**Self-driving floor scrubber: product brief**

**Who and why**
- Factories, malls and hospitals need large hard floors cleaned daily, and can't find enough staff.
- They want one compact machine that sweeps, scrubs, picks up the water and mops dry in a single pass, unattended.

**Business**
- 200 machines a year, mid-priced.
- We are a small-series machine builder with a sheet-metal and assembly shop. There is no budget for large high-pressure moulds, and assembly is by hand.

**Cleaning**
- Swept path at least 550 mm; scrubbed path at least 350 mm.
- 19 litres of clean water on board.
- Four hours of work per charge.
- Cleaners change worn brushes and wiping edges without tools.

**Moving**
- 1 m/s on the level; ramps up to 8° with full water.
- Passes an 850 mm doorway. At most 1,000 mm long and 1,050 mm high.
- At most 100 kg without water, for the van's tail lift.

**Safety**
- Stands still on the ramp with the power off, yet one person can push it away when the battery is flat.
- Stops before stairs.
- Slows near people and objects, and stops when it touches something ahead.
- The emergency stop works without software.

**Fits to**
- Our charging dock: two horizontal contacts on the nose, each 68 × 7 mm, centred 371 and 401 mm above the floor, 25 A.

**Surroundings**
- Indoors; wet floors, detergent, grit and lint.

**Design reasoning**

**1. The ramp sets the drive**

The machine is planned at 78 kg, and 97 kg with water. On 8° it needs 97 × 9.81 × sin 8° = 132 N.

- *One driven, steered front wheel:* with the centre of mass about 75 mm ahead of the rear axle and 350 mm up, and the front wheel 289 mm ahead, that wheel carries only some 85 N on the climb. It would need a grip of about 1.6.
- *Two driven wheels and a castor:* the pair carries about 845 N on the climb and needs 0.16; nose down it carries 470 and needs 0.28. It also turns on the spot. I choose this.

The wheels are 171 mm hub motors with rubber tyres. The ramp takes 132 × 0.0855 = 11.3 N m, and I allow 12.5 for growth in mass. The motors give 2 × 8 N m rated and 2 × 16 peak. At 112 rpm they run 1 m/s.

Each C45 axle carries up to about 420 N, 45 mm outboard of its bracket. That is 76 MPa at the root of the M16 thread if the thread takes all the bending. Notch, preload and knocks come on top, so its fatigue strength has to be worked out before release. The catalogue castor is rated at 120 kg and sees about 25 at rest.

**2. Weight in the nose**

A lead-acid battery of 1.28 kWh, at 35 Wh/kg, weighs 37 kg and takes the machine to 103 kg. Lithium iron phosphate weighs 12 kg.

It lies flat ahead of the axle. I estimate the castor then stays down to about 12° with full water. The same pack as far behind the axle would move the full machine's centre of mass back by 12 × 434 / 97 = 54 mm, and the castor would lift at about 3.5°.

For the same reason the squeegee beam is aluminium and the base plate is cut away behind the wheels. Two rollers 120 mm behind the axle, 20 mm off the floor, catch the machine on steeper ground. At 17 mm they would clear the foot of an 8° ramp by less than 1 mm, and on worn tyres they would touch there and unload the driven wheels. The tyres are changed when 2 mm of their thickness has worn off. That lowers the rollers by one and a half times as much, because worn tyres also tilt the machine back, so they sit 3 mm higher.

**3. A roller that sweeps and scrubs**

Between castor bracket and squeegee arm there are 270 mm. One 400 mm disc doesn't fit. Two 200 mm discs do, but they leave a seam and throw no litter into a tray. An 80 × 400 mm roller does both jobs. Two 190 mm side brushes, 464 mm apart, widen the swept path to 654 mm and overlap the roller.

- The roller motor gives 0.55 N m at 2,500 rpm. Pulleys of 18 and 45 teeth make that 1,000 rpm and about 1.3 N m, or 32 N at the bristles.
- Four parallel 120 mm links keep the deck level. A 750 N actuator lifts its 55 N or so.
- At the end of its stroke the actuator's pin is free in a slot. The deck rests on the floor by its own weight, with 12 mm of travel left for wear, so nothing has to control brush pressure.
- Deck plates are 430 stainless, because it resists water and holds the tray's magnets.

**4. Getting the water back**

The squeegee is 726 mm wide, 36 mm beyond the brushes on each side. A beam fixed to the frame would drag sideways in bends. This one swings ±20° on a pin 200 mm behind the axle, which suits turns down to about 1 m radius (11.3° at the pin plus 8.5° for the trailing beam).

The blades are natural rubber. Twenty notches in the front one let air and water in, and rubber seals shut the channel's ends. I expect about 3 kPa at 15 l/s, to be tested. In the 32 mm hose that flow runs at 19 m/s.

A second 750 N actuator works 100 mm behind the arm's pivot. It needs about 130 N, and lifts the middle of the front blade about 78 mm. The beam sits in open notches under two hand knobs, so a hard knock pushes it off rearward.

Thumb screws hold both blades and the end seals, since socket screws would need a hex key. At the end seals they have high heads: the 16 mm grip stands 6 mm out from the end plate, with 19 mm free above it and nothing below. The channel's front wall reaches 3 mm further out than the head, only 6 mm ahead of the grip, so fingers must take it from above and below.

**5. Two tanks from one mould**

The tanks stand side by side close to the axle, so the fore-and-aft balance hardly shifts as water moves from one to the other. A float ball shuts the blower's inlet before water reaches it. Float cage and lids come out by hand.

**6. Touching, falling, rolling away**

The spring-applied brakes hold 24 N m against 12.5. That is 281 N, or 2.9 m/s² at 97 kg, so the machine needs at least 173 mm to stop from 1 m/s. Braking shifts load from the driven wheels to the castor, so this takes a grip of about 1, which a wet floor won't give.

- *Contact:* the skirt slides 18 mm and trips a safety edge after 5.6. A skirt with 173 mm of travel would take a sixth of the permitted length. Instead, lidar, cameras and sonars slow the machine to 0.1 m/s near anything. On a wet floor (grip 0.2, about 1 m/s²) braking then takes 5 mm of the 12 that remain, which leaves the brakes 0.07 s to close. From 0.25 m/s it would take 31. The price is slower work along walls.
- *Stairs:* the inner drop sensors see the floor 270 mm ahead of the trailing castor. That leaves 97 mm, or 0.1 s, for reaction, and on a wet floor nothing, because 1 m/s takes 500 mm there. So the floor camera watches for edges too, and slows the machine to 0.25 m/s, its top speed if that camera is blind. The camera's axis meets the floor 770 mm ahead of the castor, which leaves 270 mm, or 0.27 s. From 0.25 m/s the drop sensors need only 31 of their 270 mm for braking.
- *Stop button:* one contact drops out the motors' contactor, the other cuts the brake coils and the wheel servo's enable.
- *Dead machine:* a latching lever behind each tyre frees its brake.
- *Downhill:* a 5 ohm resistor takes 190 W at 31 V. The ramp returns at most 132 W. That is above the resistor's 100 W rating, so the controller holds descents to 0.6 m/s (with the growth in mass allowed above, 12.5 / 0.0855 × 0.6 = 88 W); long ones on a full battery are to be tested.

**7. Covers without big moulds**

Skirt, waist, hood and cap are vacuum-formed from 3 mm ABS, which needs only cheap tools at 200 a year. Side panels and rear cover are cut and bent hot. The walls lean 2°, which frees the formed covers from their tools. Screws in 6.5 mm holes let hood, side panels and rear cover be set by about 1 mm.

**Making**

- Frame: S235 plate, laser-cut and bent, with sawn tube. Tenons in slots of the base plate locate the brackets welded beneath it.
- Roller deck: laser-cut stainless, welded. Tray and squeegee beam: mostly 5052 aluminium.
- Tanks: rotationally moulded HDPE, 5 mm. Only the sump locates each tank, because mouldings scatter by about 1%.
- Ducts, bezels and belt guard: sintered PA12, since their shapes would need costly tools.
- Brush mounts, hatches and camera pods: small injection mouldings, with draft.
- Rims, axles, housings and small wheels: turned. Tyres: pressed rubber.
- Bought: motor kits, brakes, actuators, castor, brushes, blower, pump, battery, sensors and drives.

**Cables and hoses**

- Wheel cables leave through the hollow axles and rise through grommets.
- The roller motor's cable and the water hose hang in loops that allow the deck's drop.
- Breaker, fuses and a charging socket sit behind the right hatch. The cock that shuts off the water for cleaning the strainer sits behind the left.

**Assembly**

1. Weld and coat the frame; fit castor, drop sensors, safety edge and actuators.
2. Hang the finished deck and the squeegee arm.
3. Fit brakes, then the bench-built wheels.
4. Fit pump, valve, battery and service panel.
5. Slide on the skirt; add lidar and brush drives.
6. Add shelf, electrics, tanks, top plate and blower.
7. Fit hood, sides, rear cover and cap.
8. Clamp on the squeegee and fit the side brushes.

For service, the roller slides out sideways behind a door with two thumb screws.

**Check against the brief**

| Target | Verdict |
|---|---|
| Swept 550, scrubbed 350 mm | Met: 654 and 400 |
| One pass, left dry | To be tested |
| 19 litres | Met, with the water just into the tank's neck |
| Four hours | Not shown: with the blower at half power, and roller, side brushes, brakes and computer at their ratings, 1,280 Wh / 359 W = 3.6 h, before the wheels. Unless measured loads are lower, the battery must grow |
| Changes without tools | Met: brushes, roller, both blades and the end seals come off by thumb screws; how well gloved fingers grip those at the end seals is to be tested |
| 1 m/s, 8° ramp | Rated torque gives 187 N against 132; wet grip uphill and the squeegee's drag to be tested. Wet grip missed downhill, as for holding on the ramp below: it needs the same grippier tyres |
| 850 mm doorway | Met: 752 over the wall rollers |
| Length 1,000 mm | Met: 832, and about 900 with the squeegee raised and fully swung |
| Height 1,050 mm | Met: 917 over the stop button |
| 100 kg | 78 estimated; to be weighed |
| Holds on the ramp | Brakes met: 24 against 12.5 N m. Wet grip missed nose down: 0.28 needed, 0.2 counted on; the tyres need a grippier compound, proved on a wet ramp |
| Pushed by one person | To be tested |
| Stairs | To be tested from 1 m/s with the floor camera, which has 0.27 s to react on a wet floor, and from 0.25 m/s without it. The drop sensors alone miss it from 1 m/s: 0.1 s to react at best, and with a grip under about 0.45 the machine stops too late |
| Slows near people, stops on touch | To be tested at 0.1 m/s: a wet floor takes 5 of the 12 mm left, and the brakes must close within 0.07 s. Missed above and below the skirt, which feels only 109 to 289 mm up: safety edges must be added there |
| Stop without software | Met |
| Dock | Met: bars 68 × 7 at 371 and 401; 25 A through a 40 A relay |
| Wet floors, detergent, grit, lint | Not shown: brakes are IP54 and the battery IP65, but actuators, roller and brush motors still need a protection class |
| 200 a year, mid-priced | Not costed |

Trade-offs and open points:
- The recovery tank is full at 15 litres, so it may need emptying before the clean tank is dry. Its switch stops the pump at once, but the blower only 2 m further on, when the squeegee, 0.5 m behind the roller, has passed the last wet floor. Otherwise people could slip.
- At the pump's full 0.5 l/min, the water lasts 38 minutes. Four hours on one filling allow only 0.08. Whether refills may interrupt unattended work must be asked of the buyer.
- The wall rollers reach 49 mm further than the side brushes, which leaves an unswept strip along walls.
- The bumper feels pushes from ahead only; the flanks rely on sonars and cameras. A turn could pin someone unfelt, so both flanks need safety edges too. This need is missed. The edges must touch before the side brushes and wall rollers, which reach further than the covers; they must also follow the sliding skirt and leave the hatches free. Their place and leads have to be worked out.

The model below doesn't have these flank edges yet, nor those above and below the skirt, and can't be released without them.

design.py (build123d, millimetres) builds the pieces and their assembly, and ends with product, the parts list, where each made piece names the folder of its shop programs. Its other words: bodies: what moves as one, the first standing still; joins: how the copies of a body hold; joints: a tree, each at 0 in the pose drawn; stops: copies that meet at the end of a range; loops: pins that close a linkage; couples: gears, screws, belts and cables; rolls: how it runs on the floor; springs: their two ends; cables: drawn only; order: each copy with the way it comes from, and how far; show: about six seconds of the product at work; along: threaded on before the wire is fixed; bends: pressed aside as the other moves; carries: the load of its use; yearly: how many are made in a year; spec: the ratings, loads, sizes and flows of such a product; drives: what moves each axis; tools: tool points with their payload. Part 1 of 6:

FILE: design.py
"""Autonomous floor scrubber: sweeps, scrubs, picks up the water and mops dry.

The datum is the floor under the middle of the drive axle; the robot drives toward -y.
Covers and the large frame plates are drawn about that datum, all other pieces about their own.
"""
import math
from functools import cache

from build123d import *


SIDES = (-1, 1)
UP, DOWN, FORE, AFT = (0, 0, 1), (0, 0, -1), (0, -1, 0), (0, 1, 0)
ON = (Align.CENTER, Align.CENTER, Align.MIN)


def sin(degrees):
    return math.sin(math.radians(degrees))


def cos(degrees):
    return math.cos(math.radians(degrees))


def tan(degrees):
    return math.tan(math.radians(degrees))


def grid(dx, dy, x=0, y=0):
    return [(x + i * dx / 2, y + j * dy / 2) for i in SIDES for j in SIDES]


def ring(radius, count, start=0):
    return [(radius * cos(start + 360 * k / count), radius * sin(start + 360 * k / count)) for k in range(count)]


def shifted(spots, x, y):
    return [(x + u, y + v) for u, v in spots]


# ---- Stock and holes
THIN, LIGHT, SHEET, PLATE, HEAVY = 1.52, 1.9, 3.04, 4.76, 6.35  # 16, 14 and 11 gauge, 3/16 and 1/4 inch
BEND_R = {THIN: 2, LIGHT: 2.5, SHEET: 4, PLATE: 6, HEAVY: 8}
TUBE, TUBE_WALL, TUBE_R = 25.4, 1.6, 3
ANGLE, ANGLE_WALL = 31.75, 3.175
CLEAR = {3: 3.4, 4: 4.5, 5: 5.5, 6: 6.6, 8: 9}
PITCH = {3: 0.5, 4: 0.7, 5: 0.8, 6: 1, 8: 1.25}
CLINCH = {3: 4.2, 4: 5.4, 5: 6.4, 8: 10.5}  # holes for self-clinching nuts
WASHER = 1.6  # ISO 7089 M6 and M8
WALL, MOULDED, DRAFT = 3, 2.4, 1.5  # wall of the covers; wall and draft of the small mouldings
BOND = 0.1  # glue line round an insert piece

# ---- Outer skin: every wall leans inward
LEAN = 2
RAKE = math.tan(math.radians(LEAN))
SKIRT_Z, SKIRT_TOP, SKIRT_CHAMFER, SKIRT_BLEND = 109, 289, 21, 7
SLOT_TOP, HOOD_Z = 337, 344
HALF_WIDTH = 301  # at the skirt's lower edge
SKIRT_FRONT, HOOD_FRONT, REAR = -378, -341, 290  # at the top of the lidar slot
SKIRT_R, HOOD_R, REAR_R = 105, 94, 70
SHOULDER_Z, SHOULDER_SLOPE, SHOULDER_R, SHOULDER_FLANGE = 799, 5, 8, 12  # height above the axle
HOOD_EDGE, BAND_END = -118, 200  # where the covers end under the side panel, and where the rear cover begins
SKIRT_END, SKIRT_HEEL, SKIRT_ARCH = 142, 95, 45  # the tails over the wheels
SKIRT_STEP = [(HOOD_EDGE, 234, 10), (-90, 200, 10), (SKIRT_END, 200)]
WAIST_HALF, WAIST_FRONT, WAIST_R, WAIST_END, WAIST_FOOT, WAIST_DRAFT, WAIST_BLEND = 234, -235, 55, -136, 14, 3, 8
SLIT = 0.5  # between covers that come off one by one

# ---- Bumper: skirt and waist slide aft on four pins, against two springs, and press a safety edge on the nose guard
# Lidar, cameras and sonars slow the robot to 0.1 m/s near anything. From there a wet floor takes 5 of the 12 that are left when the edge has tripped.
SKIRT_STROKE, WAIST_SLIT = 18, 2
GUIDE_Y, GUIDE_PINS, GUIDE_SLOT, GUIDE_PLAY = (-150, 115), ((5, 10, 4), (5, 6, 4)), 5.6, 0.6  # front and rear; the slots' ends are the stops
ANCHOR_Y, RETURN_SPRING = -222, (9, 1)  # outside and wire; each pulls with 10 N at rest, and 18 at the end of the stroke
CONTACT_Z, CONTACT, CONTACT_WAY = 135, (376, 25, 20), (10, 174)  # the edge stands 3.6 off the skirt; its leads leave by a bush in the guard

# ---- Top cap: share of its height, share of its inset
CAP_TOP, CAP_SLOPE, CAP_EDGE_R, CAP_R, CAP_REAR_R, CAP_SEAT = 875, 2, 8, 62, 50, 2.5
CAP_INSET = (63, 32, 25)  # front, sides, rear
CAP_FLARE = [(0, 0), (0.1, 0.27), (0.24, 0.52), (0.44, 0.72), (0.7, 0.87), (1, 1)]
LASER_D, LASER_Y = 16, -270
CROSS_Z, CROSS_PLATE, CROSS_SLOTS = 821, (122, 44, 9), ((66, 4), (4, 26))
SCREEN_AT, SCREEN, SCREEN_CUT = (0, 155), (250, 165), (236, 151)
STOP_AT, KEY_AT, BUTTON_HOLE = (170, 115), (170, 45), 22.3
CAP_POSTS, CAP_POST_D = [(200, -200), (212, 170)], 15.875

# ---- Front of the hood
RECESS_TOP, RECESS_END, RECESS_HALF, RECESS_FLARE, RECESS_R, RECESS_DEPTH = 677, 460, 87, 6.5, 36, 31
WINDOW_Z, WINDOW = 708, (72, 27, 3.5)
DOWN_WINDOW = (96, 22.5, 10)
BAR_Z, BAR, BAR_PROUD = (371, 401), (68, 7), 4
BAR_SCREWS, BAR_LUG, LUG_WINDOW = 56, 10, (38, 11)  # each lead's lug is screwed straight to the brass
STRUT_X, STRUT_FORK = (33, 40), (2.4, 10, 4)  # two struts lead the dock's push into the shelf's edge; their forks' gap, depth and prongs
SONAR_Z, SONAR_X, SONAR_Y, SONAR_TURN, SONAR_HOLE = 388, 156, -191, 10, 14
BEZEL, SONAR = (39, 68, 6), (30, 56, 12)
PEG_D, PEGS = 4, [(0, -22), (0, 22)]  # they locate the bezels
LAMP_Z, LAMP_H, LAMP_X, LAMP_Y, LAMP_PROUD = 246, 19, 141, -263, 0.6
LIDAR_Y, LIDAR_D, LIDAR_H, LIDAR_SEAM, LIDAR_FLANGE = -262, 46, 43, 28, (64, 46, 3)
LIDAR_SCREWS, LIDAR_ACCESS, LIDAR_WAY = [(-27.5, LIDAR_Y), (27.5, LIDAR_Y)], 8, (12, 305)  # holes for the driver and the cable in the waist
LIDAR_SPACER, LIDAR_SLOT = (3.2, 6, 5), 9  # the lidar stands still on two spacers, in slots of the skirt
LIDAR_Z = SKIRT_TOP - WALL + LIDAR_SPACER[2]

# ---- Side panels
PANEL_GAP, PANEL_WRAP = 3, 45  # they stand off the skin, and run this far round the rear corner
PANEL_FRONT, PANEL_BOTTOM, PANEL_KNEE, PANEL_TOE, PANEL_HEEL, PANEL_TAIL = -135, 155, 228, -62, 194, 186
STRIP_W, STRIP_Z, STRIP_SLOPE, STRIP_R, STRIP_END = 18, 744, 8.5, 50, 165  # STRIP_Z: its upper edge above the axle; STRIP_END: the height of its tip
TAPE_W, TAPE_T = 8, 1.5
LAMP_FRAME, LAMP_CHANNEL, CHANNEL_WRAP = (30, 2), 10, 38  # a frame behind each strip laps its joint to the panel, and the tape lies sunk in its channel
HATCH_AT, HATCH, HATCH_LEDGE, HATCH_FRAME_T = (74, 298), (220, 178, 8), 10, 0.91
GRIP, MAGNET_AT = (102, 24, 22), (103, 82)
POD_AT, POD_SLOPE, POD, POD_RIDGE, POD_SCREWS = (132, 667), 41, (114, 44, 25), (88, 12), 82
POD_CAMERA, POD_SCREW_OFF, POD_FLANGE = (70, 18, 9), 4, (3, 2)
EYE_Z, EYE_TURN, EYE_HOLE = 783, 66, 18  # the sensors on the upper rear corners
REAR_Z, HOSE_NOTCH, VENT, VENT_ROWS = 186, (60, 130), (110, 6), (560, 690)
EXHAUST_HOLE, DRAIN_SLOT, HOLDER_AT, HOLDER_OFF = 46, (50, 110, 365), (-170, 750), 26  # the drain hose leaves by the slot, and hangs with its mouth above the tank's roof
BLOCK, BLOCK_REACH = (31, 20, 16), 22  # bonded fixing blocks, and their insert's distance from the wall
COVER_HOLE, TAB_Y, TAB_W, DRIVER_NOTCH = 6.5, -86, 18, (263, -114, -79)  # flanged screws in wide holes let each fixed cover be set 1.2 each way
UPPER_TAB_Z, UPPER_TAB_L = 695, 21  # these tabs hold the side panels' upper front corners
CAMERA, CAMERA_SCREWS, CAMERA_SUNK, CAMERA_PLUG = (94, 27, 20), 45, (14, 0.5), 36  # depth cameras; sunk: forward, downward

# ---- Welded frame, with its shelf and top plate screwed on
BASE_Z, BASE_HALF, BASE_FRONT, BASE_REAR, BASE_R = 200, 286, -352, 280, 92
BASE_TOP = BASE_Z + PLATE
TENON, TENON_PLAY = (24, 4), 0.4  # all that is welded under the base plate stands in a slot of it
NOSE_Z, NOSE_END, NOSE_STEP = (115, BASE_TOP - 2), -240, (40, 182)  # the guard's ends are lower from this angle on, for the skirt's blocks
BAY_Y, PRONG_X = 110, (186, 216)  # behind the wheels the plate is cut away to two prongs, to keep the tail light
RAIL_X, RAIL_FRONT, POST_Y, CROSS_Y = 237, -322, (-62, 207), -8
RAIL_IN, RAIL_REAR = RAIL_X - TUBE / 2, POST_Y[1] + TUBE / 2
SHELF_Z, SHELF_FRONT, SHELF_REAR, SHELF_WING = 400, -268, 122, (279, -172, -82)
TOP_Z, TOP_HALF, TOP_FRONT, TOP_REAR = 744, 268, -252, 261
SHELF_TOP, TOP_FACE, POST_Z = SHELF_Z + LIGHT, TOP_Z + SHEET, BASE_TOP + TUBE
SHELF_SCREWS = [(s * 207, y) for s in SIDES for y in (-259, 110)]
BEAM_Z = SHELF_Z - ANGLE_WALL - TUBE  # underside of the two beams that carry the actuators
FRAME_LUG_H, LUG_W, LUG_GAP, LUG_HOLE = 16, 19, 22.5, 6.3  # any gap from 20 to 25.4 takes the rod and leaves the pin free
GROMMET_D = 20
WHEEL_WAY, BRUSH_WAY, MOTOR_WAY, WATER_WAY = (150, 22), (207, -152), (90, -42), (190, -50)
GROMMETS = [*[(s * x, y) for x, y in (WHEEL_WAY, BRUSH_WAY) for s in SIDES], MOTOR_WAY, WATER_WAY]
# The inner drop sensors see the floor 270 ahead of the castor's tread; the outer ones are toed out, and see it 465 ahead of the axle, just outside the tyres' tracks
FRONT_DROPS = [(100, -298, 0), (152, -290, 38)]  # x, y and toe-out of the left brackets
DROP_KNEE_Z, DROP_TILT, DROP_REACH, DROP_W = 173, 58, 28, 36
REAR_DROP = (264, 178)

# ---- Lifts of deck and squeegee
# Each actuator runs from limit switch to limit switch. Shut, it holds its tool raised; run out, its pin is free in a slot
# and the tool floats on the floor under its own weight, with 12 (deck) and 9 (squeegee) of stroke left for wear and dips.
LIFT_Y, LIFT_SHUT, LIFT_STROKE, LUG_SLOT, LIFT_PIN = (-58, 145), (200, 220), (65, 35), (26, 20), (6, 35, 5)
ARM_LIFT, LIFT_Z = 26, BEAM_Z - FRAME_LUG_H
# (y, z) of the pins: the two on the frame, then those on the raised deck and on the lowered squeegee's arm
LIFT_PINS = [*[(y, LIFT_Z) for y in LIFT_Y], (LIFT_Y[0], LIFT_Z - LIFT_SHUT[0]), (LIFT_Y[1], LIFT_Z - LIFT_SHUT[1] - ARM_LIFT)]

# ---- Hub wheels; z runs outward
WHEEL_D, WHEEL_X, TYRE_Z, TYRE_R = 171, 218, (3, 63), 11
AXLE_Z = WHEEL_D / 2
RIM_D, RIM_Z, RIM_WEB, COVER_T, DOME_D, DOME_Z = 142, (12, 61), 5, 4, 110, 76
WHEEL_SCREWS, WHEEL_TURN = ring(63.5, 6), 39
MAGNET_D, STATOR_D, STATOR_Z, STATOR_SEAT, SLOTS, POLES = (104, 116), 103, (24, 52), 20, 27, 30
INNER_BEARING, OUTER_BEARING, WHEEL_SEAL = (25, 37, 7), (12, 28, 8), (25, 35, 7)  # 6805 and 6001
INNER_AT, OUTER_AT, WAVE_WASHER = 10, 64, (12.2, 18, 0.2, 0.8)  # the 6001 slides on the axle against the washer: bore, outside, sheet, working height
AXLE_THREAD, AXLE_FLATS, AXLE_BORE, AXLE_END, AXLE_KEY = 16, 12, 7.5, -38, (6, 20, 3.5)
AXLE_COLLAR, STATOR_PRESS = 28, 0.04  # the stator's seat is s6
AXLE_OUTLET, OUTLET_D = 20.5, 6  # phase leads and encoder lead leave the bore here on opposite sides, through bushes
BRACKET, BRACKET_AT = (76, 34, 32), -12  # width, flanges, length below the axle
BRAKE_D, BRAKE_L, BRAKE_DISC, BRAKE_SCREWS = 100, 22, (80, 4, 8), grid(44, 36)  # disc: diameter, from, to
# To push the robot without power, the lever behind each tyre is pressed down: its cam holds the brake off, and its switch disables the wheel servo
LEVER, LEVER_Z, LEVER_GRIP, LEVER_THROW = (42, 125, 14), (-10, -6), (16, 52), 20  # from, to and width; the grip's diameter and end
RIM_HUB, HUB_SQUARE = 48, 42  # the brake's disc slides on this square
TIP_X, TIP_Y, TIP_GAP = 199, 120, 20  # anti-tip rollers: they clear the foot of an 8 degree ramp, even on tyres worn by 2, and catch the robot on a steeper one

# ---- Castor
CASTOR_Y, CASTOR_D, CASTOR_W, CASTOR_TRAIL, CASTOR_H = -289, 86, 36, 40, 108
CASTOR_HOLES, CASTOR_BOX = grid(72, 48), (66, -48, 50)  # bracket: half width, front and rear

# ---- Side brushes
BRUSH_X, BRUSH_Y, BRUSH_D, TUFTS = 232, -274, 190, 48
DISC_D, DISC_Z, MOUNT_D, MOUNT_Z, MOUNT_FLOOR = 83, (53, 71), 74, 73.5, 4
MOUNT_SCREWS, GEAR_SCREWS, HUB_PEGS, MOUNT_TURN = ring(44.5, 3, 60), ring(14, 4, 45), ring(13, 3), 120
HUB_D, HUB_Z, HUB_SET, HUB_PEG = 38, (57.5, 71), 65, (5, 5)  # three pegs drive the brush, and one thumb screw holds it
GEAR_Z = MOUNT_Z + MOUNT_FLOOR

# ---- Roller deck, drawn raised; (y, z) from the roller's axis
ROLLER_Y, ROLLER_Z, ROLLER_D, ROLLER_L, CORE_D, CUP = -152, 93, 80, 400, 44, (52, 46)
DECK_HALF, DECK_DROP = ROLLER_L / 2 + 1.5, ROLLER_Z - ROLLER_D / 2
DECK_LOW = -25  # no steel is lower: it runs 12 above the floor with a new roller, and 3 at the end of the stroke
TRAY_FLOOR, NEST_Y, NEST_Z, NEST_LEAN, LEDGE_Y = DECK_LOW + THIN, 68, 24, 30, 72


def nest(z, inside=0):
    """A point on the shroud's leaning rear wall, or so far inside it."""
    return NEST_Y + (NEST_Z - z) * tan(NEST_LEAN) - inside / cos(NEST_LEAN), z


SHROUD = [(-38, 26), (-19, 45), (19, 45), (40, NEST_Z), nest(NEST_Z), nest(TRAY_FLOOR), (LEDGE_Y, TRAY_FLOOR)]
# The tray is a drawer as wide as the roller. It runs between the shroud's ledge and a rail, and pulls out to the right, ahead of the tyre, when the deck is down.
TRAY_PLAY, TRAY_RAIL, RAIL_Y = 0.8, 6.35, 63.1
TRAY = [(46, -4), (37, TRAY_FLOOR), nest(TRAY_FLOOR, TRAY_PLAY), nest(NEST_Z - 2, TRAY_PLAY)]
TRAY_END, TRAY_DRAINS = DECK_HALF - SHEET - 0.6, [(40 * k - 180, 58) for k in range(10)]
TRAY_MAGNET, TRAY_MAGNETS = (10, 3), [(60, 33), (60, 49)]
HANDLE_X, HANDLE_Y, HANDLE_Z, FINGER_HOLE = -262, 44, (16, 58), (28, 28, 10)
FLAP_T, FLAP = 1.6, (19, 14)  # its length up the tray's ramp, and down to the floor
BELT_PITCH, BELT_W, BELT_TEETH, PULLEY_TEETH, BELT_C, BELT_LEAN = 3, 9, 85, (45, 18), 79.2, 35
MOTOR_AT = (-BELT_C * sin(BELT_LEAN), BELT_C * cos(BELT_LEAN))
MOTOR_D, MOTOR_L, MOTOR_PILOT, MOTOR_SCREWS = 57, 91, 25, ring(20, 4, 45)
PULLEY_OFF, PULLEY_HUB, GUARD_FLANGE, GUARD_SCREWS = 3, 7.5, 3, [(50, -34), (50, 34)]
HOUSING_D, HOUSING_L, HOUSING_PILOT, HOUSING_SCREWS = 44, 26, 26, ring(18, 3, 90)
ROLLER_BEARING, ROLLER_SEAL, DOG_Z, DOG_PIN = (10, 26, 8), (14, 26, 7), (28, 48), (5, 30, 38)
DOG_D = {-1: 16, 1: 20}  # idler and drive: the roller fits one way only
# To change the roller the deck is stopped 8 above the floor, where it hangs on its pin; door and roller then pass under the skirt
DOOR_SCREWS, DOOR_FRONT, DOOR_TOP, ROLLER_PLAY = [(-50, 20), (33, 42)], -62, 54, 0.5
SPRAY_Y, SPRAY_D, SPRAY_HALF, SPRAY_JETS = 7, 9.525, 150, [(k - 3) * 46 for k in range(7)]
SPRAY_TAIL = 12
LINK_L, LINK_W, LINK_RISE, EAR_Y, EAR_Z = 120, 22, 15, -53, (92, 57)
LINK_RUN = math.sqrt(LINK_L ** 2 - LINK_RISE ** 2)
PIVOT, BUSH = (8, 6, 6), (8, 10, 5.5, 15)  # shoulder screw: shoulder, its length, thread; bush: bore, outside, length, flange

# ---- Squeegee: arcs about a centre far ahead
ARC_Y, ARC_HALF = -515, 24.2
FRONT_BLADE_R, REAR_BLADE_R, BLADE_T, BLADE_H, BAND_Z = 845, 883, 3, 36, 8
REAR_BLADE_HALF, BEAM_HALF, CHANNEL_HALF, CHANNEL_Z, BEAM_TOP = 24.2, 23.9, 23.4, 15, 55
BLADE_SINK = 2.5  # in work the blades fold until the support wheels bear; they are drawn straight
BEAM_R = (FRONT_BLADE_R - SHEET, REAR_BLADE_R + BLADE_T + THIN)
BEAM_MID = 865.5
SPACER_D, SPACER_THREAD = 9.525, 11
CLAMP_Z, CLAMP_AT, NOTCH_AT = 25, [6.3 * (k + 0.5) for k in range(-4, 4)], [1.6 * (k + 0.5) for k in range(-10, 10)]
NOTCH = (3, 7.5)  # with the ends sealed, 15 l/s through the notches keep 3 kPa in the channel
END_SCREW_Z, END_SEAL_TOP, END_CLAMP_H = 23, 42, 20
KNOB_AT, KNOB_D, KNOB_Z, PORT_D, PORT_TOP = 10.3, 37, (86, 105), 31.75, 92
BUMPER_AT, BUMPER_D, BUMPER_Z = (832, 24.1), 73, (69, 95)  # the wall rollers stand on ears, outside all metal through the whole swing
SEAT_L, SEAT_W, SEAT_TURN, SEAT_MARGIN = 80, 22, 33, 3
TRAIL_X, TRAIL_Y, TRAIL_D, TRAIL_W, TRAIL_SET = 260, 374, 50, 19, 3  # support wheels, set up or down in slots
TRAIL_Z = TRAIL_D / 2 + BLADE_SINK
WHEEL_SLEEVE, ROLLER_SLEEVE = (7.938, 0.9, TRAIL_W + 1), (12.7, 2.1, BUMPER_Z[1] - BEAM_TOP - SHEET)  # outside, wall, length
MOP_HALF, MOP_Y, MOP_Z, MOP_SCREWS = 215, (386, 446), (1, 7), [(-70, 350), (70, 350)]
ARM_PIVOT, ARM_HALF, ARM_Z = (45, 110), 45, 70
ARM_PIN, ARM_PLAY = (8, 8, 6), 0.7  # the arm's shoulder screw, and its end play on each side
SWING_Y, SWING, SWING_PIN, BOSS_D, BOSS_Z, SWING_BUSH = 200, 20, 16, 30, (61, 97), (16, 18, 12, 24)
SWING_STOP, STOP_D, STOP_L, STOP_PLAY = 60, 14.287, 21, 0.3
SPRING_X, SPRING_Y, SPRING_Z, SPRING_POST, CENTRING_SPRING = 72, (120, 268), 86, (6, 30, 5), (12, 1.5)
CARRIER_TOP = BEAM_TOP + PLATE

# ---- Tanks and plumbing
TANK_X, TANK_W, TANK_Y, TANK_TOP, TANK_R, TANK_WALL = 112, 216, (-205, 95), 734, 22, 5
NECK_Y, NECK_D, NECK_TOP, MOUTH_D, LID_D, LID_T = -112, 140, 874, 120, 144, 5  # an arm and a hose pass the mouth
NECK_HOLE, COLLAR = NECK_D + 10, (NECK_D - 8, NECK_D + 30, 12)  # a foam collar under the roof grips the neck, and keeps spilt water out
BREATHER = (7, 16, 7)  # a notch in the clean tank's mouth lets air in under either lid
SUMP_Y, SUMP_D, SUMP_Z, FLUTES = 36, 70, 378, (-115, 5)
SUMP_PLAY, NECK_PLAY = 1.2, 8  # the sump alone places a tank; its hole, neck, pads and seals allow for 1% of scatter in the moulding
INLET_X, INLET_Z = 58, 688  # the jet passes beside the float's cage
LEVEL_AT, LEVEL_D = {-1: (-55, 660), 1: (0, 445)}, 22  # the pump stops at 15 litres, under the inlet's lip, and the blower 2 m further on
BLOWER_Y, BLOWER_Z, BLOWER_FEET, BLOWER_LAND, OUTLET_Z = 28, TOP_FACE + 10, ring(76, 3), 5, 26
# The blower draws through a standpipe that ends under the lid. The float cage is plugged into it, and lifts out through the mouth by its handle.
DUCT_D, DUCT_WALL, DUCT_Z, DUCT_R = 28, 3, 696, 19
DUCT_FLANGE, DUCT_SCREWS, ROOF_HOLE = (60, 4, 11), shifted(ring(24, 3, 90), 0, BLOWER_Y), 30  # the flange's diameter, its thickness, and that at the screws
MUFF_Y, MUFF_D, MUFF_Z, MUFF_KEY = -78, 38.6, (720, 740), 4  # the standpipe's socket
CAGE_RING, CAGE_GROOVE = (33, 3), (33.6, 4, 729)  # O-ring, and its groove's diameter, width and height
CAGE_Y, CAGE_Z, CAGE_D, CAGE_L, CAGE_PLUG_H = -137, 737, 52, 112, 8  # CAGE_Z: the ball's seat
CAGE_HANDLE, FLOAT_D, FLOAT_PLAY = (60, 40, 4, 857), 40, 0.6  # the handle's width, height, thickness and top, just under the lid
SCREEN_SLOTS = (28, 2, 7, 44)  # count, width, from and to under the seat: they stop lint and foam, and the ball rests below the air stream
BLOWER_SEAL = (66, 88, 25)  # foam ring, squeezed to 18
PAD_Y, PAD, PAD_T = -28.5, (56, 16), 15  # foam, squeezed to 10
DRAIN_Z, ELBOW_TOP, ELBOW_R, ELBOW_L, CLIP_W, NOZZLE = 314, SUMP_Z - 6, 24, 45, 9, (40, 70)
CUFF_BORE, CUFF_L = 30, 28  # the suction hose's cuffs stretch 6% over their ports
COCK_Z, COCK_D, COCK_PLUG, COCK_TAIL, COCK_LEVER = 340, 26, 12, 28, (40, 8, 4)  # it shuts the clean tank off while the strainer is out; its lever faces the left hatch
PUMP_AT, VALVE_AT, HOSE_Z = (TANK_X, 150), (190, 70), 240
PUMP_SCREWS, VALVE_SCREWS = [(-50, -27), (-50, 27)], [(0, -22), (0, 22)]

# ---- Electrics
# The flat battery lies in the nose, which keeps the castor down on an 8 degree ramp; it slides out forward
BATTERY_Y, BATTERY, BATTERY_SCREWS = -217, (380, 260, 74), [(s * x, y) for x, y in ((207, -109), (120, 140)) for s in SIDES]
BATTERY_PLUGS = ((-175, -95), (82, 117), 18)  # the block on its top: x, y, height
BRIDGE_HALF, BRIDGE_W, LIDAR_FEET = 193, 40, [(-211, LIDAR_Y), (211, LIDAR_Y)]  # the lidar's bracket bridges the battery
PANEL_Y, PANEL_HALF, PANEL_FLANGE = -221, 218, 31  # the screws' tips stay 10 off the tanks
PANEL_FEET, PANEL_HEAD = [(-170, -240), (170, -240)], [(-70, -240), (70, -240)]
COMPUTER_AT, COMPUTER, COMPUTER_SCREWS = (-115, 660), (160, 110, 44), grid(176, 80)
SERVO_AT, SERVO, SERVO_SCREWS = (125, 525), (134, 97, 31), grid(148, 60)
DRIVER_AT, DRIVER, DRIVER_SCREWS = (-30, 535), (80, 60, 26), [(-47, 0), (47, 0)]
CONVERTER_AT, CONVERTER, CONVERTER_SCREWS = (-155, 535), (60, 60, 28), [(-37, 0), (37, 0)]
RELAY_AT, RELAY, RELAY_SCREWS = (-40, 450), (44, 44, 30), [(-29, 0), (29, 0)]
RESISTOR_AT, RESISTOR, RESISTOR_SCREWS = (125, 445), (90, 40, 24), [(-52, 0), (52, 0)]
BOARD_AT, BOARD, BOARD_T, BOARD_LIFT = (108, 660), (206, 120), 2, 8
BOARD_HOLES = [(x, s * 55) for x in (-98, 0, 98) for s in SIDES]
BOARD_ROWS = {-46: ("motor supply", "right brake", "right brush", "deck lift", "squeegee lift", "valve", "pump", "left brush", "left brake", "lamps"),
              46: ("logic supply", "contact strip", "computer", "right sensors", "roller driver", "blower", "recovery level", "clean level", "left sensors", "charge relay")}
BOARD_PLUGS = {name: (18 * k - 81, y) for y, names in BOARD_ROWS.items() for k, name in enumerate(names)} | {"brake supply": (90, 14), "servo enable": (90, -2)}
# Breaker, fuses and the socket for a plug-in charger face the right hatch, at (y, z); their terminals lie behind the service panel
SERVICE_Y, SERVICE_Z, SERVICE_FEET, TERMINAL_L = (5, 186), (232, 396), [(y, 384) for y in (20, 95, 175)], 8
BREAKER_AT, BREAKER = (60, 256), (64, 36, 34)
CONTACTOR_AT, CONTACTOR = (147, 256), (44, 44, 46)
BUS_AT, BUS = (83, 303), (110, 36, 24)
SOCKET_AT, KEY_FUSE_AT, KEY_FUSE = (50, 345), (140, 345), (40, 26, 20)
SERVICE_UNITS = [(BREAKER_AT, BREAKER), (CONTACTOR_AT, CONTACTOR), (BUS_AT, BUS), (KEY_FUSE_AT, KEY_FUSE), (SOCKET_AT, KEY_FUSE)]


# ======================================================================== helpers

def facing(origin, normal, x=None):
    """A place whose z axis points along normal."""
    return Location(Plane(origin, x_dir=x, z_dir=normal))


def block(x, y, z, mode=Mode.ADD):
    """Adds a box between the given limits to the piece in hand."""
    with Locations((min(x), min(y), min(z))):
        Box(abs(x[1] - x[0]), abs(y[1] - y[0]), abs(z[1] - z[0]), align=Align.MIN, mode=mode)


def rod(d, z0, z1, spots=((0, 0),), plane=Plane.XY, mode=Mode.ADD):
    """Adds cylinders from z0 to z1 along the plane's normal."""
    with Locations(*[plane.location * Pos(x, y, min(z0, z1)) for x, y in spots]):
        Cylinder(d / 2, abs(z1 - z0), align=ON, mode=mode)


def bore(d, z0, z1, spots=((0, 0),), plane=Plane.XY):
    rod(d, z0, z1, spots, plane, Mode.SUBTRACT)


def outline(*corners):
    """A polygon; a third number at a corner is its radius."""
    with BuildSketch() as sketch:
        area = sum(a[0] * b[1] - a[1] * b[0] for a, b in zip(corners, corners[1:] + corners[:1]))
        Polygon(*[c[:2] for c in (corners if area > 0 else corners[::-1])], align=None)
        for x, y, radius in (c for c in corners if len(c) > 2):
            fillet(sketch.vertices().sort_by_distance((x, y, 0))[0], radius)
    return sketch.sketch


def mirrored(*half):
    """The corners of a figure that is symmetric about its y axis."""
    return (*half, *[(-c[0], *c[1:]) for c in half[::-1]])


def rounded(w, h, r, x=0, y=0):
    """A rectangle with round corners, or a slot if r is half its width."""
    with BuildSketch() as sketch:
        with Locations((x, y)):
            if 2 * r < min(w, h):
                RectangleRounded(w, h, r)
            else:
                SlotOverall(max(w, h), min(w, h), rotation=90 * (h > w))
    return sketch.sketch


def folded(t, *path):
    """The section of a bent sheet of thickness t that lies to the left of path."""
    points = [Vector(*p) for p in path]
    ways = [(b - a).normalized() for a, b in zip(points, points[1:])]
    near, far = [], []
    for point, a, b in zip(points, ways[:1] + ways, ways + ways[-1:]):
        other = point + Vector(-a.Y - b.Y, a.X + b.X) * t / (1 + a.dot(b))
        turn = a.cross(b).Z
        near.append((point.X, point.Y, BEND_R[t] + t * (turn > 0))[:3 if abs(turn) > 0.01 else 2])
        far.append((other.X, other.Y, BEND_R[t] + t * (turn < 0))[:3 if abs(turn) > 0.01 else 2])
    return outline(*near, *far[::-1])


def prism(sketch, plane, z0, z1, mode=Mode.ADD):
    """Extrudes a sketch on a plane from z0 to z1."""
    extrude(plane.offset(z0).location * sketch, amount=z1 - z0, dir=plane.z_dir, mode=mode)


def tapered(sketch, z0, z1, draft=DRAFT):
    """A sketch at z0, extruded to z1 so that it narrows by the draft."""
    with BuildPart() as body:
        extrude(Pos(0, 0, z0) * sketch, amount=z1 - z0, taper=draft)
    return body.part


def spin(*corners):
    """Revolves a half section of (radius, z) corners about z."""
    revolve(Plane.XZ.location * outline(*corners), Axis.Z)


# ======================================================================== the skin

def half_width(z):
    return HALF_WIDTH - RAKE * (z - SKIRT_Z)


def on_side(s, y, z, out=0):
    return facing((s * half_width(z), y, z), (s, 0, RAKE), (0, s, 0)) * Pos(0, 0, out)


def on_front(x, z, out=0, front=HOOD_FRONT):
    return facing((x, front + RAKE * (z - SLOT_TOP), z), (0, -1, RAKE), (1, 0, 0)) * Pos(0, 0, out)


def on_rear(x, z, out=0):
    return facing((x, REAR - RAKE * (z - SLOT_TOP), z), (0, 1, RAKE), (-1, 0, 0)) * Pos(0, 0, out)


def on_corner(s, turn, z, out=0):
    """A place on a rear corner, turn degrees round from the side."""
    axis = Vector(-s * RAKE, -RAKE, 1).normalized()
    normal = Vector(s * cos(turn), sin(turn), RAKE * (cos(turn) + sin(turn))).normalized()
    centre = Vector(s * (half_width(z) - REAR_R), REAR - RAKE * (z - SLOT_TOP) - REAR_R, z)
    return facing(centre, normal, axis.cross(normal)) * Pos(0, 0, REAR_R + out)


SHOULDER = Plane((0, 0, SHOULDER_Z), x_dir=(1, 0, 0), z_dir=(0, -sin(SHOULDER_SLOPE), cos(SHOULDER_SLOPE)))
ROOF = Plane((0, 0, CAP_TOP), x_dir=(1, 0, 0), z_dir=(0, -sin(CAP_SLOPE), cos(CAP_SLOPE)))
CEILING = on_front(0, RECESS_TOP) * Pos(0, -RECESS_DEPTH / 2, -RECESS_DEPTH / 2) * Rot(45, 0, 0)


@cache
def skin(inset, z0, z1, front=HOOD_FRONT, radius=HOOD_R):
    """The solid inside the leaning walls, inset from the outside."""
    lean = RAKE * (z0 - SLOT_TOP) + inset
    with BuildPart() as body:
        with BuildSketch(Plane.XY.offset(z0)):
            with Locations((0, (front + REAR) / 2)):
                Rectangle(2 * (half_width(z0) - inset), REAR - front - 2 * lean)
        extrude(amount=z1 - z0, taper=LEAN)
        for end, r in ((0, radius), (-2, REAR_R)):
            upright = body.edges().filter_by(lambda e: abs(e.tangent_at(0).Z) > 0.9).sort_by(Axis.Y)
            fillet(upright[end:][:2], r - inset)
    return body.part


@cache
def skirt_body(inset, z0=SKIRT_Z):
    with BuildPart() as body:
        add(skin(inset, z0, SKIRT_TOP - inset, SKIRT_FRONT, SKIRT_R))
        chamfer(body.edges().group_by(Axis.Z)[-1], SKIRT_CHAMFER - inset * (1 - tan(22.5)))
        fillet(body.edges().filter_by(lambda e: e.bounding_box().min.Z > LAMP_Z and e.bounding_box().size.Z < 2), SKIRT_BLEND - inset)
    return body.part


def waist_opening():
    """What is cut from the floor of the waist and the top of the skirt."""
    half, r = WAIST_HALF - WAIST_FOOT, WAIST_R - WAIST_FOOT
    return outline(*mirrored((half, WAIST_FRONT + WAIST_FOOT, r), (half, 0)))


def skirt_side_cut():
    """What is cut from each side of the skirt, as (y, z)."""
    return outline((HOOD_EDGE, SLOT_TOP), *SKIRT_STEP, (SKIRT_END, PANEL_BOTTOM), (SKIRT_HEEL, PANEL_BOTTOM, SKIRT_ARCH), (SKIRT_HEEL, 0), (REAR + 50, 0), (REAR + 50, SLOT_TOP))


def lamp_slots(shrink=0):
    """A corner lamp's opening from the front (x, z) and from the side (y, z); the two overlap on the corner."""
    h, reach = LAMP_H - 2 * shrink, 200
    return (rounded(reach - 2 * shrink, h, h / 2 - 2, LAMP_X + reach / 2, LAMP_Z),
            rounded(reach - 2 * shrink, h, h / 2 - 2, LAMP_Y - reach / 2, LAMP_Z))


@cache
def lamp_room(shrink=0):
    """The room of the left corner lamp."""
    from_front, from_side = lamp_slots(shrink)
    with BuildPart() as room:
        prism(from_front, Plane.XZ, -LAMP_Y + 40, -SKIRT_FRONT + 20)
        prism(from_side, Plane.YZ, LAMP_X + 80, HALF_WIDTH + 20)
    return room.part


def lidar_slots():
    return [rounded(LIDAR_SLOT, LIDAR_SLOT + SKIRT_STROKE, LIDAR_SLOT, x, y - SKIRT_STROKE / 2) for x, y in LIDAR_SCREWS]


def make_skirt():
    with BuildPart() as skirt:
        add(skirt_body(0))
        add(skirt_body(WALL, SKIRT_Z - 10), mode=Mode.SUBTRACT)
        prism(skirt_side_cut(), Plane.YZ, -400, 400, Mode.SUBTRACT)
        prism(waist_opening(), Plane.XY, LAMP_Z, SLOT_TOP, Mode.SUBTRACT)
        for slot in lidar_slots():
            prism(slot, Plane.XY, LAMP_Z, SLOT_TOP, Mode.SUBTRACT)
        add([lamp_room(), lamp_room().mirror(Plane.YZ)], mode=Mode.SUBTRACT)
    return skirt.part


def corner_band(outer, inner, shrink):
    with BuildPart() as band:
        add(skin(outer, LAMP_Z - LAMP_H, LAMP_Z + LAMP_H, SKIRT_FRONT, SKIRT_R))
        add(skin(inner, LAMP_Z - 2 * LAMP_H, LAMP_Z + 2 * LAMP_H, SKIRT_FRONT, SKIRT_R), mode=Mode.SUBTRACT)
        add(lamp_room(shrink), mode=Mode.INTERSECT)
    return band.part


def make_corner_lens(s=1):
    with BuildPart() as lens:
        add(corner_band(-LAMP_PROUD, WALL - LAMP_PROUD, BOND))
        if s < 0:
            mirror(about=Plane.YZ, mode=Mode.REPLACE)
    return lens.part


def make_corner_tape(s=1):
    with BuildPart() as tape:
        add(corner_band(WALL - LAMP_PROUD, WALL - LAMP_PROUD + TAPE_T, (LAMP_H - TAPE_W) / 2))
        if s < 0:
            mirror(about=Plane.YZ, mode=Mode.REPLACE)
    return tape.part


@cache
def waist_body(inset, top=HOOD_Z):
    """Drawn upside down, as a tub: a ceiling with a rounded rim, and on it the core that stands on the skirt."""
    ceiling, floor = -SLOT_TOP - inset, -SKIRT_TOP - inset
    out = (top - HOOD_Z) * tan(WAIST_DRAFT) - inset
    half, front = half_width(HOOD_Z) + out, HOOD_FRONT + RAKE * (HOOD_Z - SLOT_TOP) - out
    rim = outline(*mirrored((half, front, HOOD_R + out), (half, 30, 20 + out)))
    out = (SLOT_TOP - SKIRT_TOP + inset) * tan(WAIST_DRAFT) - inset
    half, front, end, wing = WAIST_HALF + out, WAIST_FRONT - out, WAIST_END - out, HALF_WIDTH - 24 + out
    core = outline(*mirrored((half, front, WAIST_R + out), (half, end, 14 - out), (wing, end, 14 + out), (wing, out, 14 + out)))
    with BuildPart() as body:
        extrude(Pos(0, 0, -top) * rim, amount=top + ceiling, taper=WAIST_DRAFT)
        fillet(body.edges().group_by(Axis.Z)[-1], HOOD_Z - SLOT_TOP - 1 - inset)
        extrude(Pos(0, 0, ceiling) * core, amount=floor - ceiling, taper=WAIST_DRAFT)
        fillet(body.edges().group_by(Axis.Z)[-1], WAIST_BLEND - inset)
        fillet(body.faces().filter_by(Plane.XY).sort_by(Axis.Z)[1].inner_wires()[0].edges(), WALL + inset)
        mirror(about=Plane.XY, mode=Mode.REPLACE)
    return body.part


def make_waist():
    with BuildPart() as waist:
        add(waist_body(0))
        add(waist_body(WALL, HOOD_Z + 10), mode=Mode.SUBTRACT)
        block((-400, 400), (-400, HOOD_EDGE), (SKIRT_TOP - 1, HOOD_Z - WAIST_SLIT), Mode.INTERSECT)
        prism(waist_opening(), Plane.XY, LAMP_Z, SKIRT_TOP + 2 * WALL, Mode.SUBTRACT)
        bore(LIDAR_ACCESS, SLOT_TOP - 1, HOOD_Z, LIDAR_SCREWS)
        bore(LIDAR_WAY[0], -WAIST_FRONT - 6, -WAIST_FRONT + 4, [(0, LIDAR_WAY[1])], Plane.XZ)
    return waist.part


def recess(inset):
    """The flared scoop that lets the lower camera see the floor."""
    grow = 3 + inset * math.sqrt(2)
    length = RECESS_TOP - RECESS_END + 60
    half = RECESS_HALF + grow
    mouth = outline(*mirrored((half + length * tan(RECESS_FLARE), -length), (half, grow, RECESS_R + grow)))
    face = on_front(0, RECESS_TOP)
    slope = math.degrees(math.atan(RECESS_DEPTH / (RECESS_TOP - RECESS_END - RECESS_DEPTH)))
    floor = Plane(face * Pos(0, RECESS_END - RECESS_TOP, 0) * Rot(-slope, 0, 0)).offset(-inset)
    with BuildPart() as scoop:
        extrude(face * Pos(0, 0, 3) * Rot(0, 180, 0) * mouth, amount=RECESS_DEPTH + 5 + inset, taper=45)
        split(bisect_by=floor, keep=Keep.TOP)
        bottom = scoop.faces().sort_by(SortBy.AREA)[-2:].sort_by(Axis.Y)[-1]
        fillet(bottom.edges().sort_by(Axis.Z)[1:], 4 + inset)
    return scoop.part


@cache
def hood_body(inset, z0=HOOD_Z - 10):
    """Grown from a sharp core, which rounds the shoulder and the scoop's mouth alike."""
    with BuildPart() as body:
        add(skin(SHOULDER_R, z0, CAP_TOP))
        split(bisect_by=SHOULDER.offset(-SHOULDER_R), keep=Keep.BOTTOM)
        add(recess(SHOULDER_R), mode=Mode.SUBTRACT)
        offset(amount=SHOULDER_R - inset, kind=Kind.ARC)
    return body.part


def strip_top(y):
    return STRIP_Z + y * tan(STRIP_SLOPE)


def hood_side_cut():
    """What is cut from each side of the hood, as (y, z)."""
    lap, far = STRIP_W - 2, REAR + 50
    return outline((HOOD_EDGE, HOOD_Z), (HOOD_EDGE, strip_top(HOOD_EDGE) - lap, STRIP_R - lap), (BAND_END, strip_top(BAND_END) - lap),
                   (BAND_END, CAP_TOP), (far, CAP_TOP), (far, SKIRT_TOP), (HOOD_FRONT - 20, SKIRT_TOP), (HOOD_FRONT - 20, HOOD_Z))


def hood_opening():
    half = half_width(SHOULDER_Z) - SHOULDER_FLANGE
    front = HOOD_FRONT + RAKE * (SHOULDER_Z - SLOT_TOP) + SHOULDER_FLANGE
    return outline(*mirrored((half, front, HOOD_R - SHOULDER_FLANGE), (half, REAR + 50)))


def hood_front_cuts():
    """The cameras' windows and the slots of the charging bars, as (x, z)."""
    return [rounded(*WINDOW, 0, WINDOW_Z), rounded(*DOWN_WINDOW, 0, CEILING.position.Z + 1.2), *[rounded(BAR[0] + 1, BAR[1] + 1, BAR[1], 0, z) for z in BAR_Z]]


HOOD_SONARS = [on_front(s * SONAR_X, SONAR_Z) for s in SIDES] + [on_side(s, SONAR_Y, SONAR_Z) for s in SIDES]


def make_hood():
    with BuildPart() as hood:
        add(hood_body(0))
        add(hood_body(WALL), mode=Mode.SUBTRACT)
        prism(hood_side_cut(), Plane.YZ, -400, 400, Mode.SUBTRACT)
        prism(hood_opening(), Plane.XY, WINDOW_Z + 30, CAP_TOP, Mode.SUBTRACT)
        for cut in hood_front_cuts():
            prism(cut, Plane.XZ, 295, 360, Mode.SUBTRACT)
        for place in HOOD_SONARS:
            bore(SONAR_HOLE, -WALL - 1, 1, plane=Plane(place))
            bore(PEG_D + 0.5, -WALL - 1, 1, PEGS, Plane(place))
    return hood.part


@cache
def cap_body(inset, past=-SLIT):
    """The cap flares from its roof to the shoulder; drawn on the shoulder's plane."""
    front, rear = HOOD_FRONT + RAKE * (SHOULDER_Z - SLOT_TOP - 28), REAR - RAKE * (SHOULDER_Z - SLOT_TOP + 22)
    rise = CAP_TOP - SHOULDER_Z
    rows = [(-0.1, -0.27), *CAP_FLARE, (1.2, 1.08)]
    sections = []
    for k, (up, far) in enumerate(rows):
        a, b = rows[max(k - 1, 0)], rows[min(k + 1, len(rows) - 1)]
        tilt = (SHOULDER_SLOPE - CAP_SLOPE) * up
        heights = [rise - y * tan(SHOULDER_SLOPE - CAP_SLOPE) for y in (front, 0, rear)]
        walls = [inset * math.hypot(1, i * (b[1] - a[1]) / (h * (b[0] - a[0]))) for i, h in zip(CAP_INSET, heights)]
        step = [CAP_SEAT + far * i + wall for i, wall in zip(CAP_INSET, walls)]
        slant = cos(SHOULDER_SLOPE - tilt)
        y0, y1 = (front + step[0]) / slant, (rear - step[2]) / slant
        r0 = HOOD_R - CAP_SEAT + (CAP_R - HOOD_R) * far - walls[1]
        r1 = REAR_R - CAP_SEAT + (CAP_REAR_R - REAR_R) * far - walls[1]
        plan = outline(*mirrored((half_width(SHOULDER_Z + y0 * tan(SHOULDER_SLOPE)) - step[1], y0, r0),
                                 (half_width(SHOULDER_Z + y1 * tan(SHOULDER_SLOPE)) - step[1], y1, r1)))
        sections.append(Pos(0, 0, SHOULDER_Z + rise * up) * Rot(SHOULDER_SLOPE - tilt, 0, 0) * plan)
    with BuildPart() as body:
        loft(sections)
        split(bisect_by=ROOF.offset(-inset), keep=Keep.BOTTOM)
        fillet(body.faces().sort_by(Axis.Z)[-1].edges(), CAP_EDGE_R - inset)
        split(bisect_by=SHOULDER.offset(-past), keep=Keep.TOP)
    return body.part


CROSS = Plane((0, LASER_Y - 8, CROSS_Z), x_dir=(1, 0, 0), z_dir=-SHOULDER.y_dir)


def cross_window(grow=0):
    return rounded(CROSS_PLATE[0] + 2 * grow, CROSS_PLATE[1] + 2 * grow, CROSS_PLATE[2] + grow)


def make_cap():
    with BuildPart() as cap:
        add(cap_body(0))
        add(cap_body(WALL, 2), mode=Mode.SUBTRACT)
        prism(cross_window(), CROSS, -25, 40, Mode.SUBTRACT)
        prism(rounded(*SCREEN_CUT, 5, *SCREEN_AT), ROOF, -10, 5, Mode.SUBTRACT)
        bore(NECK_HOLE, -10, 5, [(s * TANK_X, NECK_Y) for s in SIDES], ROOF)
        bore(BUTTON_HOLE, -10, 5, [STOP_AT, KEY_AT], ROOF)
        bore(CLEAR[4], -10, 5, [(s * x, y) for x, y in CAP_POSTS for s in SIDES], ROOF)
    return cap.part


def make_cross_plate():
    """The window of the cross-line laser, with the laser's socket behind it."""
    with BuildPart() as plate:
        add(cap_body(0))
        prism(cross_window(-BOND), CROSS, -15, 40, Mode.INTERSECT)
        with BuildPart(mode=Mode.PRIVATE) as hollow:
            add(cap_body(WALL, 2))
            prism(cross_window(-WALL), CROSS, -25, 40, Mode.INTERSECT)
            bore(LASER_D + 6, 240, 330, [(0, CROSS_Z)], Plane.XZ)
        add(hollow.part, mode=Mode.SUBTRACT)
        rod(LASER_D + 6, 250, 266, [(0, CROSS_Z)], Plane.XZ)
        bore(LASER_D + 2 * BOND, 245, -LASER_Y, [(0, CROSS_Z)], Plane.XZ)
        for w, h in CROSS_SLOTS:
            block((-w / 2, w / 2), (-330, LASER_Y + 1), (CROSS_Z - h / 2, CROSS_Z + h / 2), Mode.SUBTRACT)
    return plate.part


PANEL_RAKE = math.degrees(math.atan2(PANEL_KNEE - PANEL_BOTTOM, PANEL_TOE - PANEL_FRONT))

def panel_outline(inset):
    """The side panel with its light strip, as (y, z), less an even margin along the strip."""
    front, far = PANEL_FRONT + inset, REAR + 20
    top = lambda y: strip_top(min(y, BAND_END)) - inset / cos(STRIP_SLOPE)
    knee = PANEL_KNEE + inset * (1 - sin(PANEL_RAKE)) / cos(PANEL_RAKE)
    toe = PANEL_TOE + inset / sin(PANEL_RAKE)
    return outline((front, top(front), STRIP_R - inset), (front, knee, STRIP_R + 20 - inset), (toe, PANEL_BOTTOM, 25),
                   (PANEL_HEEL, PANEL_BOTTOM, 5), (PANEL_HEEL + 16, PANEL_TAIL, 10), (far, PANEL_TAIL), (far, top(far)), (BAND_END, top(far)))


def strip_outline(outer, inner):
    with BuildSketch() as sketch:
        add(panel_outline(outer))
        add(panel_outline(inner), mode=Mode.SUBTRACT)
        with Locations(Location((PANEL_TOE - (STRIP_END - PANEL_BOTTOM) / tan(PANEL_RAKE), STRIP_END), -PANEL_RAKE) * Pos(-outer, 0)):  # the tip is cut square
            Rectangle(100, 100, align=(Align.MIN, Align.CENTER), mode=Mode.SUBTRACT)
    return sketch.sketch


def side_layer(sketch, outer, inner, wrap=PANEL_WRAP):
    """Adds a layer of the left side that follows the rear corner."""
    add(skin(-outer, SKIRT_Z, CAP_TOP))
    add(skin(-inner, SKIRT_Z - 10, CAP_TOP + 10), mode=Mode.SUBTRACT)
    prism(sketch, Plane.YZ, 200, 400, Mode.INTERSECT)
    with Locations(on_corner(1, wrap, SONAR_Z)):
        Box(150, 1200, 150, align=(Align.MIN, Align.CENTER, Align.CENTER), mode=Mode.SUBTRACT)


def on_pod(s):
    return on_side(s, *POD_AT, PANEL_GAP + WALL) * Rot(0, 0, -s * POD_SLOPE)


def make_side_panel(s=1):
    with BuildSketch() as blank:
        add(panel_outline(0))
        add(strip_outline(0, STRIP_W), mode=Mode.SUBTRACT)
    with BuildPart() as panel:
        side_layer(blank.sketch, PANEL_GAP + WALL, PANEL_GAP)
        prism(rounded(HATCH[0] + 2, HATCH[1] + 2, HATCH[2] + 1), Plane(on_side(1, *HATCH_AT)), -5, 10, Mode.SUBTRACT)
        bore(SONAR_HOLE, -5, 10, plane=Plane(on_corner(1, SONAR_TURN, SONAR_Z)))
        bore(12, -10, 5, plane=Plane(on_pod(1)))
        bore(CLEAR[3], -10, 5, POD_HOLES, Plane(on_pod(1)))
        if s < 0:
            mirror(about=Plane.YZ, mode=Mode.REPLACE)
    return panel.part


def make_light_strip(s=1):
    with BuildPart() as strip:
        side_layer(strip_outline(0, STRIP_W), PANEL_GAP + WALL, PANEL_GAP)
        if s < 0:
            mirror(about=Plane.YZ, mode=Mode.REPLACE)
    return strip.part


def make_side_tape(s=1):
    with BuildPart() as tape:
        side_layer(strip_outline((STRIP_W - TAPE_W) / 2, (STRIP_W + TAPE_W) / 2), PANEL_GAP, PANEL_GAP - TAPE_T, CHANNEL_WRAP - 1)
        if s < 0:
            mirror(about=Plane.YZ, mode=Mode.REPLACE)
    return tape.part


def make_lamp_frame(s=1):
    """A hand on the panel lands it on the hood, with the tape still clear."""
    width, t = LAMP_FRAME
    with BuildPart() as channel:
        side_layer(strip_outline((STRIP_W - LAMP_CHANNEL) / 2, (STRIP_W + LAMP_CHANNEL) / 2), PANEL_GAP + 1, 0, CHANNEL_WRAP)
    with BuildPart() as frame:
        side_layer(strip_outline(0, width), PANEL_GAP, PANEL_GAP - t)
        add(channel.part, mode=Mode.SUBTRACT)
        for b in (b for b in PANEL_BLOCKS if b["at"][0] > 0):
            prism(rounded(BLOCK[1] + 2, BLOCK[2] + 2, 1), Plane(on_side(1, b["at"][1], b["place"].position.Z - BLOCK[2] / 2)), 0, 2 * PANEL_GAP, Mode.SUBTRACT)
        if s < 0:
            mirror(about=Plane.YZ, mode=Mode.REPLACE)
    return frame.part


def make_rear_cover():
    with BuildPart() as cover:
        add(skin(0, REAR_Z, CAP_TOP))
        add(skin(WALL, SKIRT_Z, CAP_TOP + 10), mode=Mode.SUBTRACT)
        split(bisect_by=SHOULDER, keep=Keep.BOTTOM)
        block((-400, 400), (-400, BAND_END + SLIT), (0, 900), Mode.SUBTRACT)
        with BuildPart(mode=Mode.PRIVATE) as under_panel:
            with Locations(on_corner(1, PANEL_WRAP - 0.5, SONAR_Z)):
                Box(150, 1200, 150, align=(Align.MAX, Align.CENTER, Align.CENTER))
            split(bisect_by=Plane.XY.offset(strip_top(BAND_END) + SLIT), keep=Keep.BOTTOM)
        add([under_panel.part, under_panel.part.mirror(Plane.YZ)], mode=Mode.SUBTRACT)
        for s in SIDES:
            bore(EYE_HOLE, -8, 5, plane=Plane(on_corner(s, EYE_TURN, EYE_Z)))
        prism(rounded(HOSE_NOTCH[0], 2 * HOSE_NOTCH[1], HOSE_NOTCH[0]), Plane(on_rear(0, REAR_Z)), -8, 5, Mode.SUBTRACT)
        prism(rounded(*DRAIN_SLOT[:2], DRAIN_SLOT[0]), Plane(on_rear(-TANK_X, DRAIN_SLOT[2])), -8, 5, Mode.SUBTRACT)
        bore(CLEAR[4], -8, 5, plane=Plane(on_rear(*HOLDER_AT)))
        bore(EXHAUST_HOLE, -8, 5, plane=Plane(on_rear(-TANK_X, BLOWER_Z + OUTLET_Z)))
        with BuildSketch(*[Plane(on_rear(0, z, 5)) for z in VENT_ROWS]):
            with GridLocations(VENT[0] + 20, 2.2 * VENT[1], 2, 4):
                SlotOverall(*VENT)
        extrude(amount=-13, mode=Mode.SUBTRACT)
    return cover.part


def grip_pocket(grow=0):
    return tapered(rounded(GRIP[0] + 2 * grow, GRIP[1] + 2 * grow, 3 + grow), WALL, WALL - GRIP[2] - grow)


def make_hatch():
    with BuildPart() as hatch:
        add(grip_pocket(MOULDED))
        add(tapered(rounded(GRIP[0] - 20, 20, 1, 0, GRIP[1] / 2 + 9.5), 0, -GRIP[2], -2), mode=Mode.SUBTRACT)  # lets the fingertips behind the plate
        extrude(rounded(*HATCH), amount=WALL)
        add(grip_pocket(), mode=Mode.SUBTRACT)
        bore(8 + 2 * BOND, 0, 2, grid(2 * MAGNET_AT[0], 2 * MAGNET_AT[1]))
    return hatch.part


def make_hatch_frame():
    w, h, r = HATCH
    with BuildPart() as frame:
        extrude(rounded(w + 2 * HATCH_LEDGE, h + 2 * HATCH_LEDGE, r + HATCH_LEDGE), amount=-HATCH_FRAME_T)
        extrude(rounded(w - 2 * HATCH_LEDGE, h - 2 * HATCH_LEDGE, 30), amount=-HATCH_FRAME_T, mode=Mode.SUBTRACT)
    return frame.part


POD_RUN = POD[1] - POD_RIDGE[1] - 12
POD_TILT = math.degrees(math.atan2(POD[2], POD_RUN))
POD_FACE = Pos(0, POD_RUN / 2 - POD[1] / 2, POD[2] / 2) * Rot(POD_TILT, 0, 0) * Pos(0, 2, 0)
POD_HOLES = [(s * POD_SCREWS / 2, POD_SCREW_OFF) for s in SIDES]


def pod_body(inset):
    length, width, height = POD

    def section(*flanks):
        """Each flank is (foot, ridge); it moves inward by the inset."""
        left, right = ([(foot + (ridge - foot) * z / height - s * inset * math.hypot(1, (ridge - foot) / height), z) for z in (0, height - inset)]
                       for s, (foot, ridge) in zip(SIDES, flanks))
        return outline(*right, *left[::-1])

    with BuildPart() as body:
        prism(section((-width / 2, POD_RUN - width / 2), (width / 2, width / 2 - 12)), Plane.YZ, -length, length)
        prism(section(*[(s * length / 2, s * POD_RIDGE[0] / 2) for s in SIDES]), Plane.XZ, -width, width, Mode.INTERSECT)
        if not inset:
            fillet(body.edges().filter_by(lambda e: e.center().Z > 1), 2.5)
    return body.part


def pod_window():
    return rounded(POD_CAMERA[0] + 2 * BOND, POD_CAMERA[1] + 2 * BOND, 2 + BOND)


def make_pod(window=True):
    with BuildPart() as pod:
        add(pod_body(0))
        add(tapered(rounded(POD[0] + 2 * POD_FLANGE[0], POD[1] + 2 * POD_FLANGE[0], 4), 0, POD_FLANGE[1], 3))
        add(pod_body(MOULDED), mode=Mode.SUBTRACT)
        with Locations(*POD_HOLES):
            Cone(2.6, 2.9, POD[2] - 2, align=ON)
            Cone(1.2, 1.1, 7, align=ON, mode=Mode.SUBTRACT)
        if window:
            prism(pod_window(), Plane(POD_FACE), -MOULDED - 0.6, 1, Mode.SUBTRACT)
    return pod.part


def make_bezel(saddle=False):
    w, h, t = BEZEL
    radius = REAR_R + 10  # a little flatter than the corner, which it leaves on one side
    with BuildPart() as bezel:
        prism(rounded(w, h, w), Plane.XY, -4 * saddle, t)
        chamfer(bezel.edges().group_by(Axis.Z)[-1], 2)
        prism(rounded(SONAR[0] + 2 * BOND, SONAR[1] + 2 * BOND, w), Plane.XY, 1.5, t, Mode.SUBTRACT)
        bore(SONAR_HOLE, -5, t)
        if saddle:
            bore(2 * radius, -h, h, [(0, -radius)], Plane.XZ)
        else:
            rod(PEG_D, -WALL, 0, PEGS)
    return bezel.part


# ======================================================================== fittings of the covers

def wall_block(wall, along, z, hanging, plate, inset=WALL):
    """A fixing block on a wall (-1, 1 or "rear") that hangs under, or stands on, the face at z of a plate so thick."""
    top = z if hanging else z + BLOCK[2]
    middle = top - BLOCK[2] / 2
    back = inset + BLOCK_REACH
    x, y, turn = (along, REAR - RAKE * (middle - SLOT_TOP) - back, 90) if wall == "rear" else (wall * (half_width(middle) - back), along, 90 - 90 * wall)
    return dict(place=Location((x, y, top), turn), at=(x, y), z=z, hanging=hanging, plate=plate)


# Blocks 1 to 4 carry the skirt's guide pins; 5 to 8 are on the hood, 9 to 13 and 14 to 18 on the side panels, 19 to 22 on the rear cover
GUIDE_BLOCKS = [*[wall_block(s, GUIDE_Y[0], BASE_TOP, False, PLATE) for s in SIDES], *[wall_block(s, GUIDE_Y[1], BASE_Z - GUIDE_PLAY, True, PLATE) for s in SIDES]]
PANEL_BLOCKS = [wall_block(s, *fixing, -PANEL_GAP) for s in SIDES for fixing in (
    (TAB_Y, POST_Z + PLATE, False, PLATE), (208, BASE_TOP, False, PLATE), (-107, SHELF_TOP, False, LIGHT), (POST_Y[0], UPPER_TAB_Z, True, PLATE), (150, TOP_Z, True, SHEET))]
SCREWED_BLOCKS = [*[wall_block(s, -152, SHELF_Z, True, LIGHT) for s in SIDES],
                  *[wall_block(s, -20, TOP_FACE, False, SHEET) for s in SIDES],
                  *PANEL_BLOCKS,
                  *[wall_block("rear", s * 205, BASE_TOP, False, PLATE) for s in SIDES],
                  *[wall_block("rear", s * 150, TOP_Z, True, SHEET) for s in SIDES]]
BLOCKS = GUIDE_BLOCKS + SCREWED_BLOCKS
ANCHORS = [(b["at"][0], ANCHOR_Y) for b in GUIDE_BLOCKS[:2]]


def block_holes(z):
    return [b["at"] for b in SCREWED_BLOCKS if abs(b["z"] - z) < 5]


def block_face(b, through=False):
    """The block's face on its plate, or the far side of that plate."""
    way = 1 if b["hanging"] else -1
    return facing((*b["at"], b["z"] + way * b["plate"] * through), (0, 0, way))


def make_fixing_block():
    length, width, height = BLOCK
    heel, lean = BLOCK_REACH - length, RAKE * height / 2
    with BuildPart() as piece:
        prism(outline((heel, 0), (heel, -height), (BLOCK_REACH + lean, -height), (BLOCK_REACH - lean, 0)), Plane.XZ, -width / 2, width / 2)
        bore(5, -height, 0)  # for an M4 heat-set insert
    return piece.part
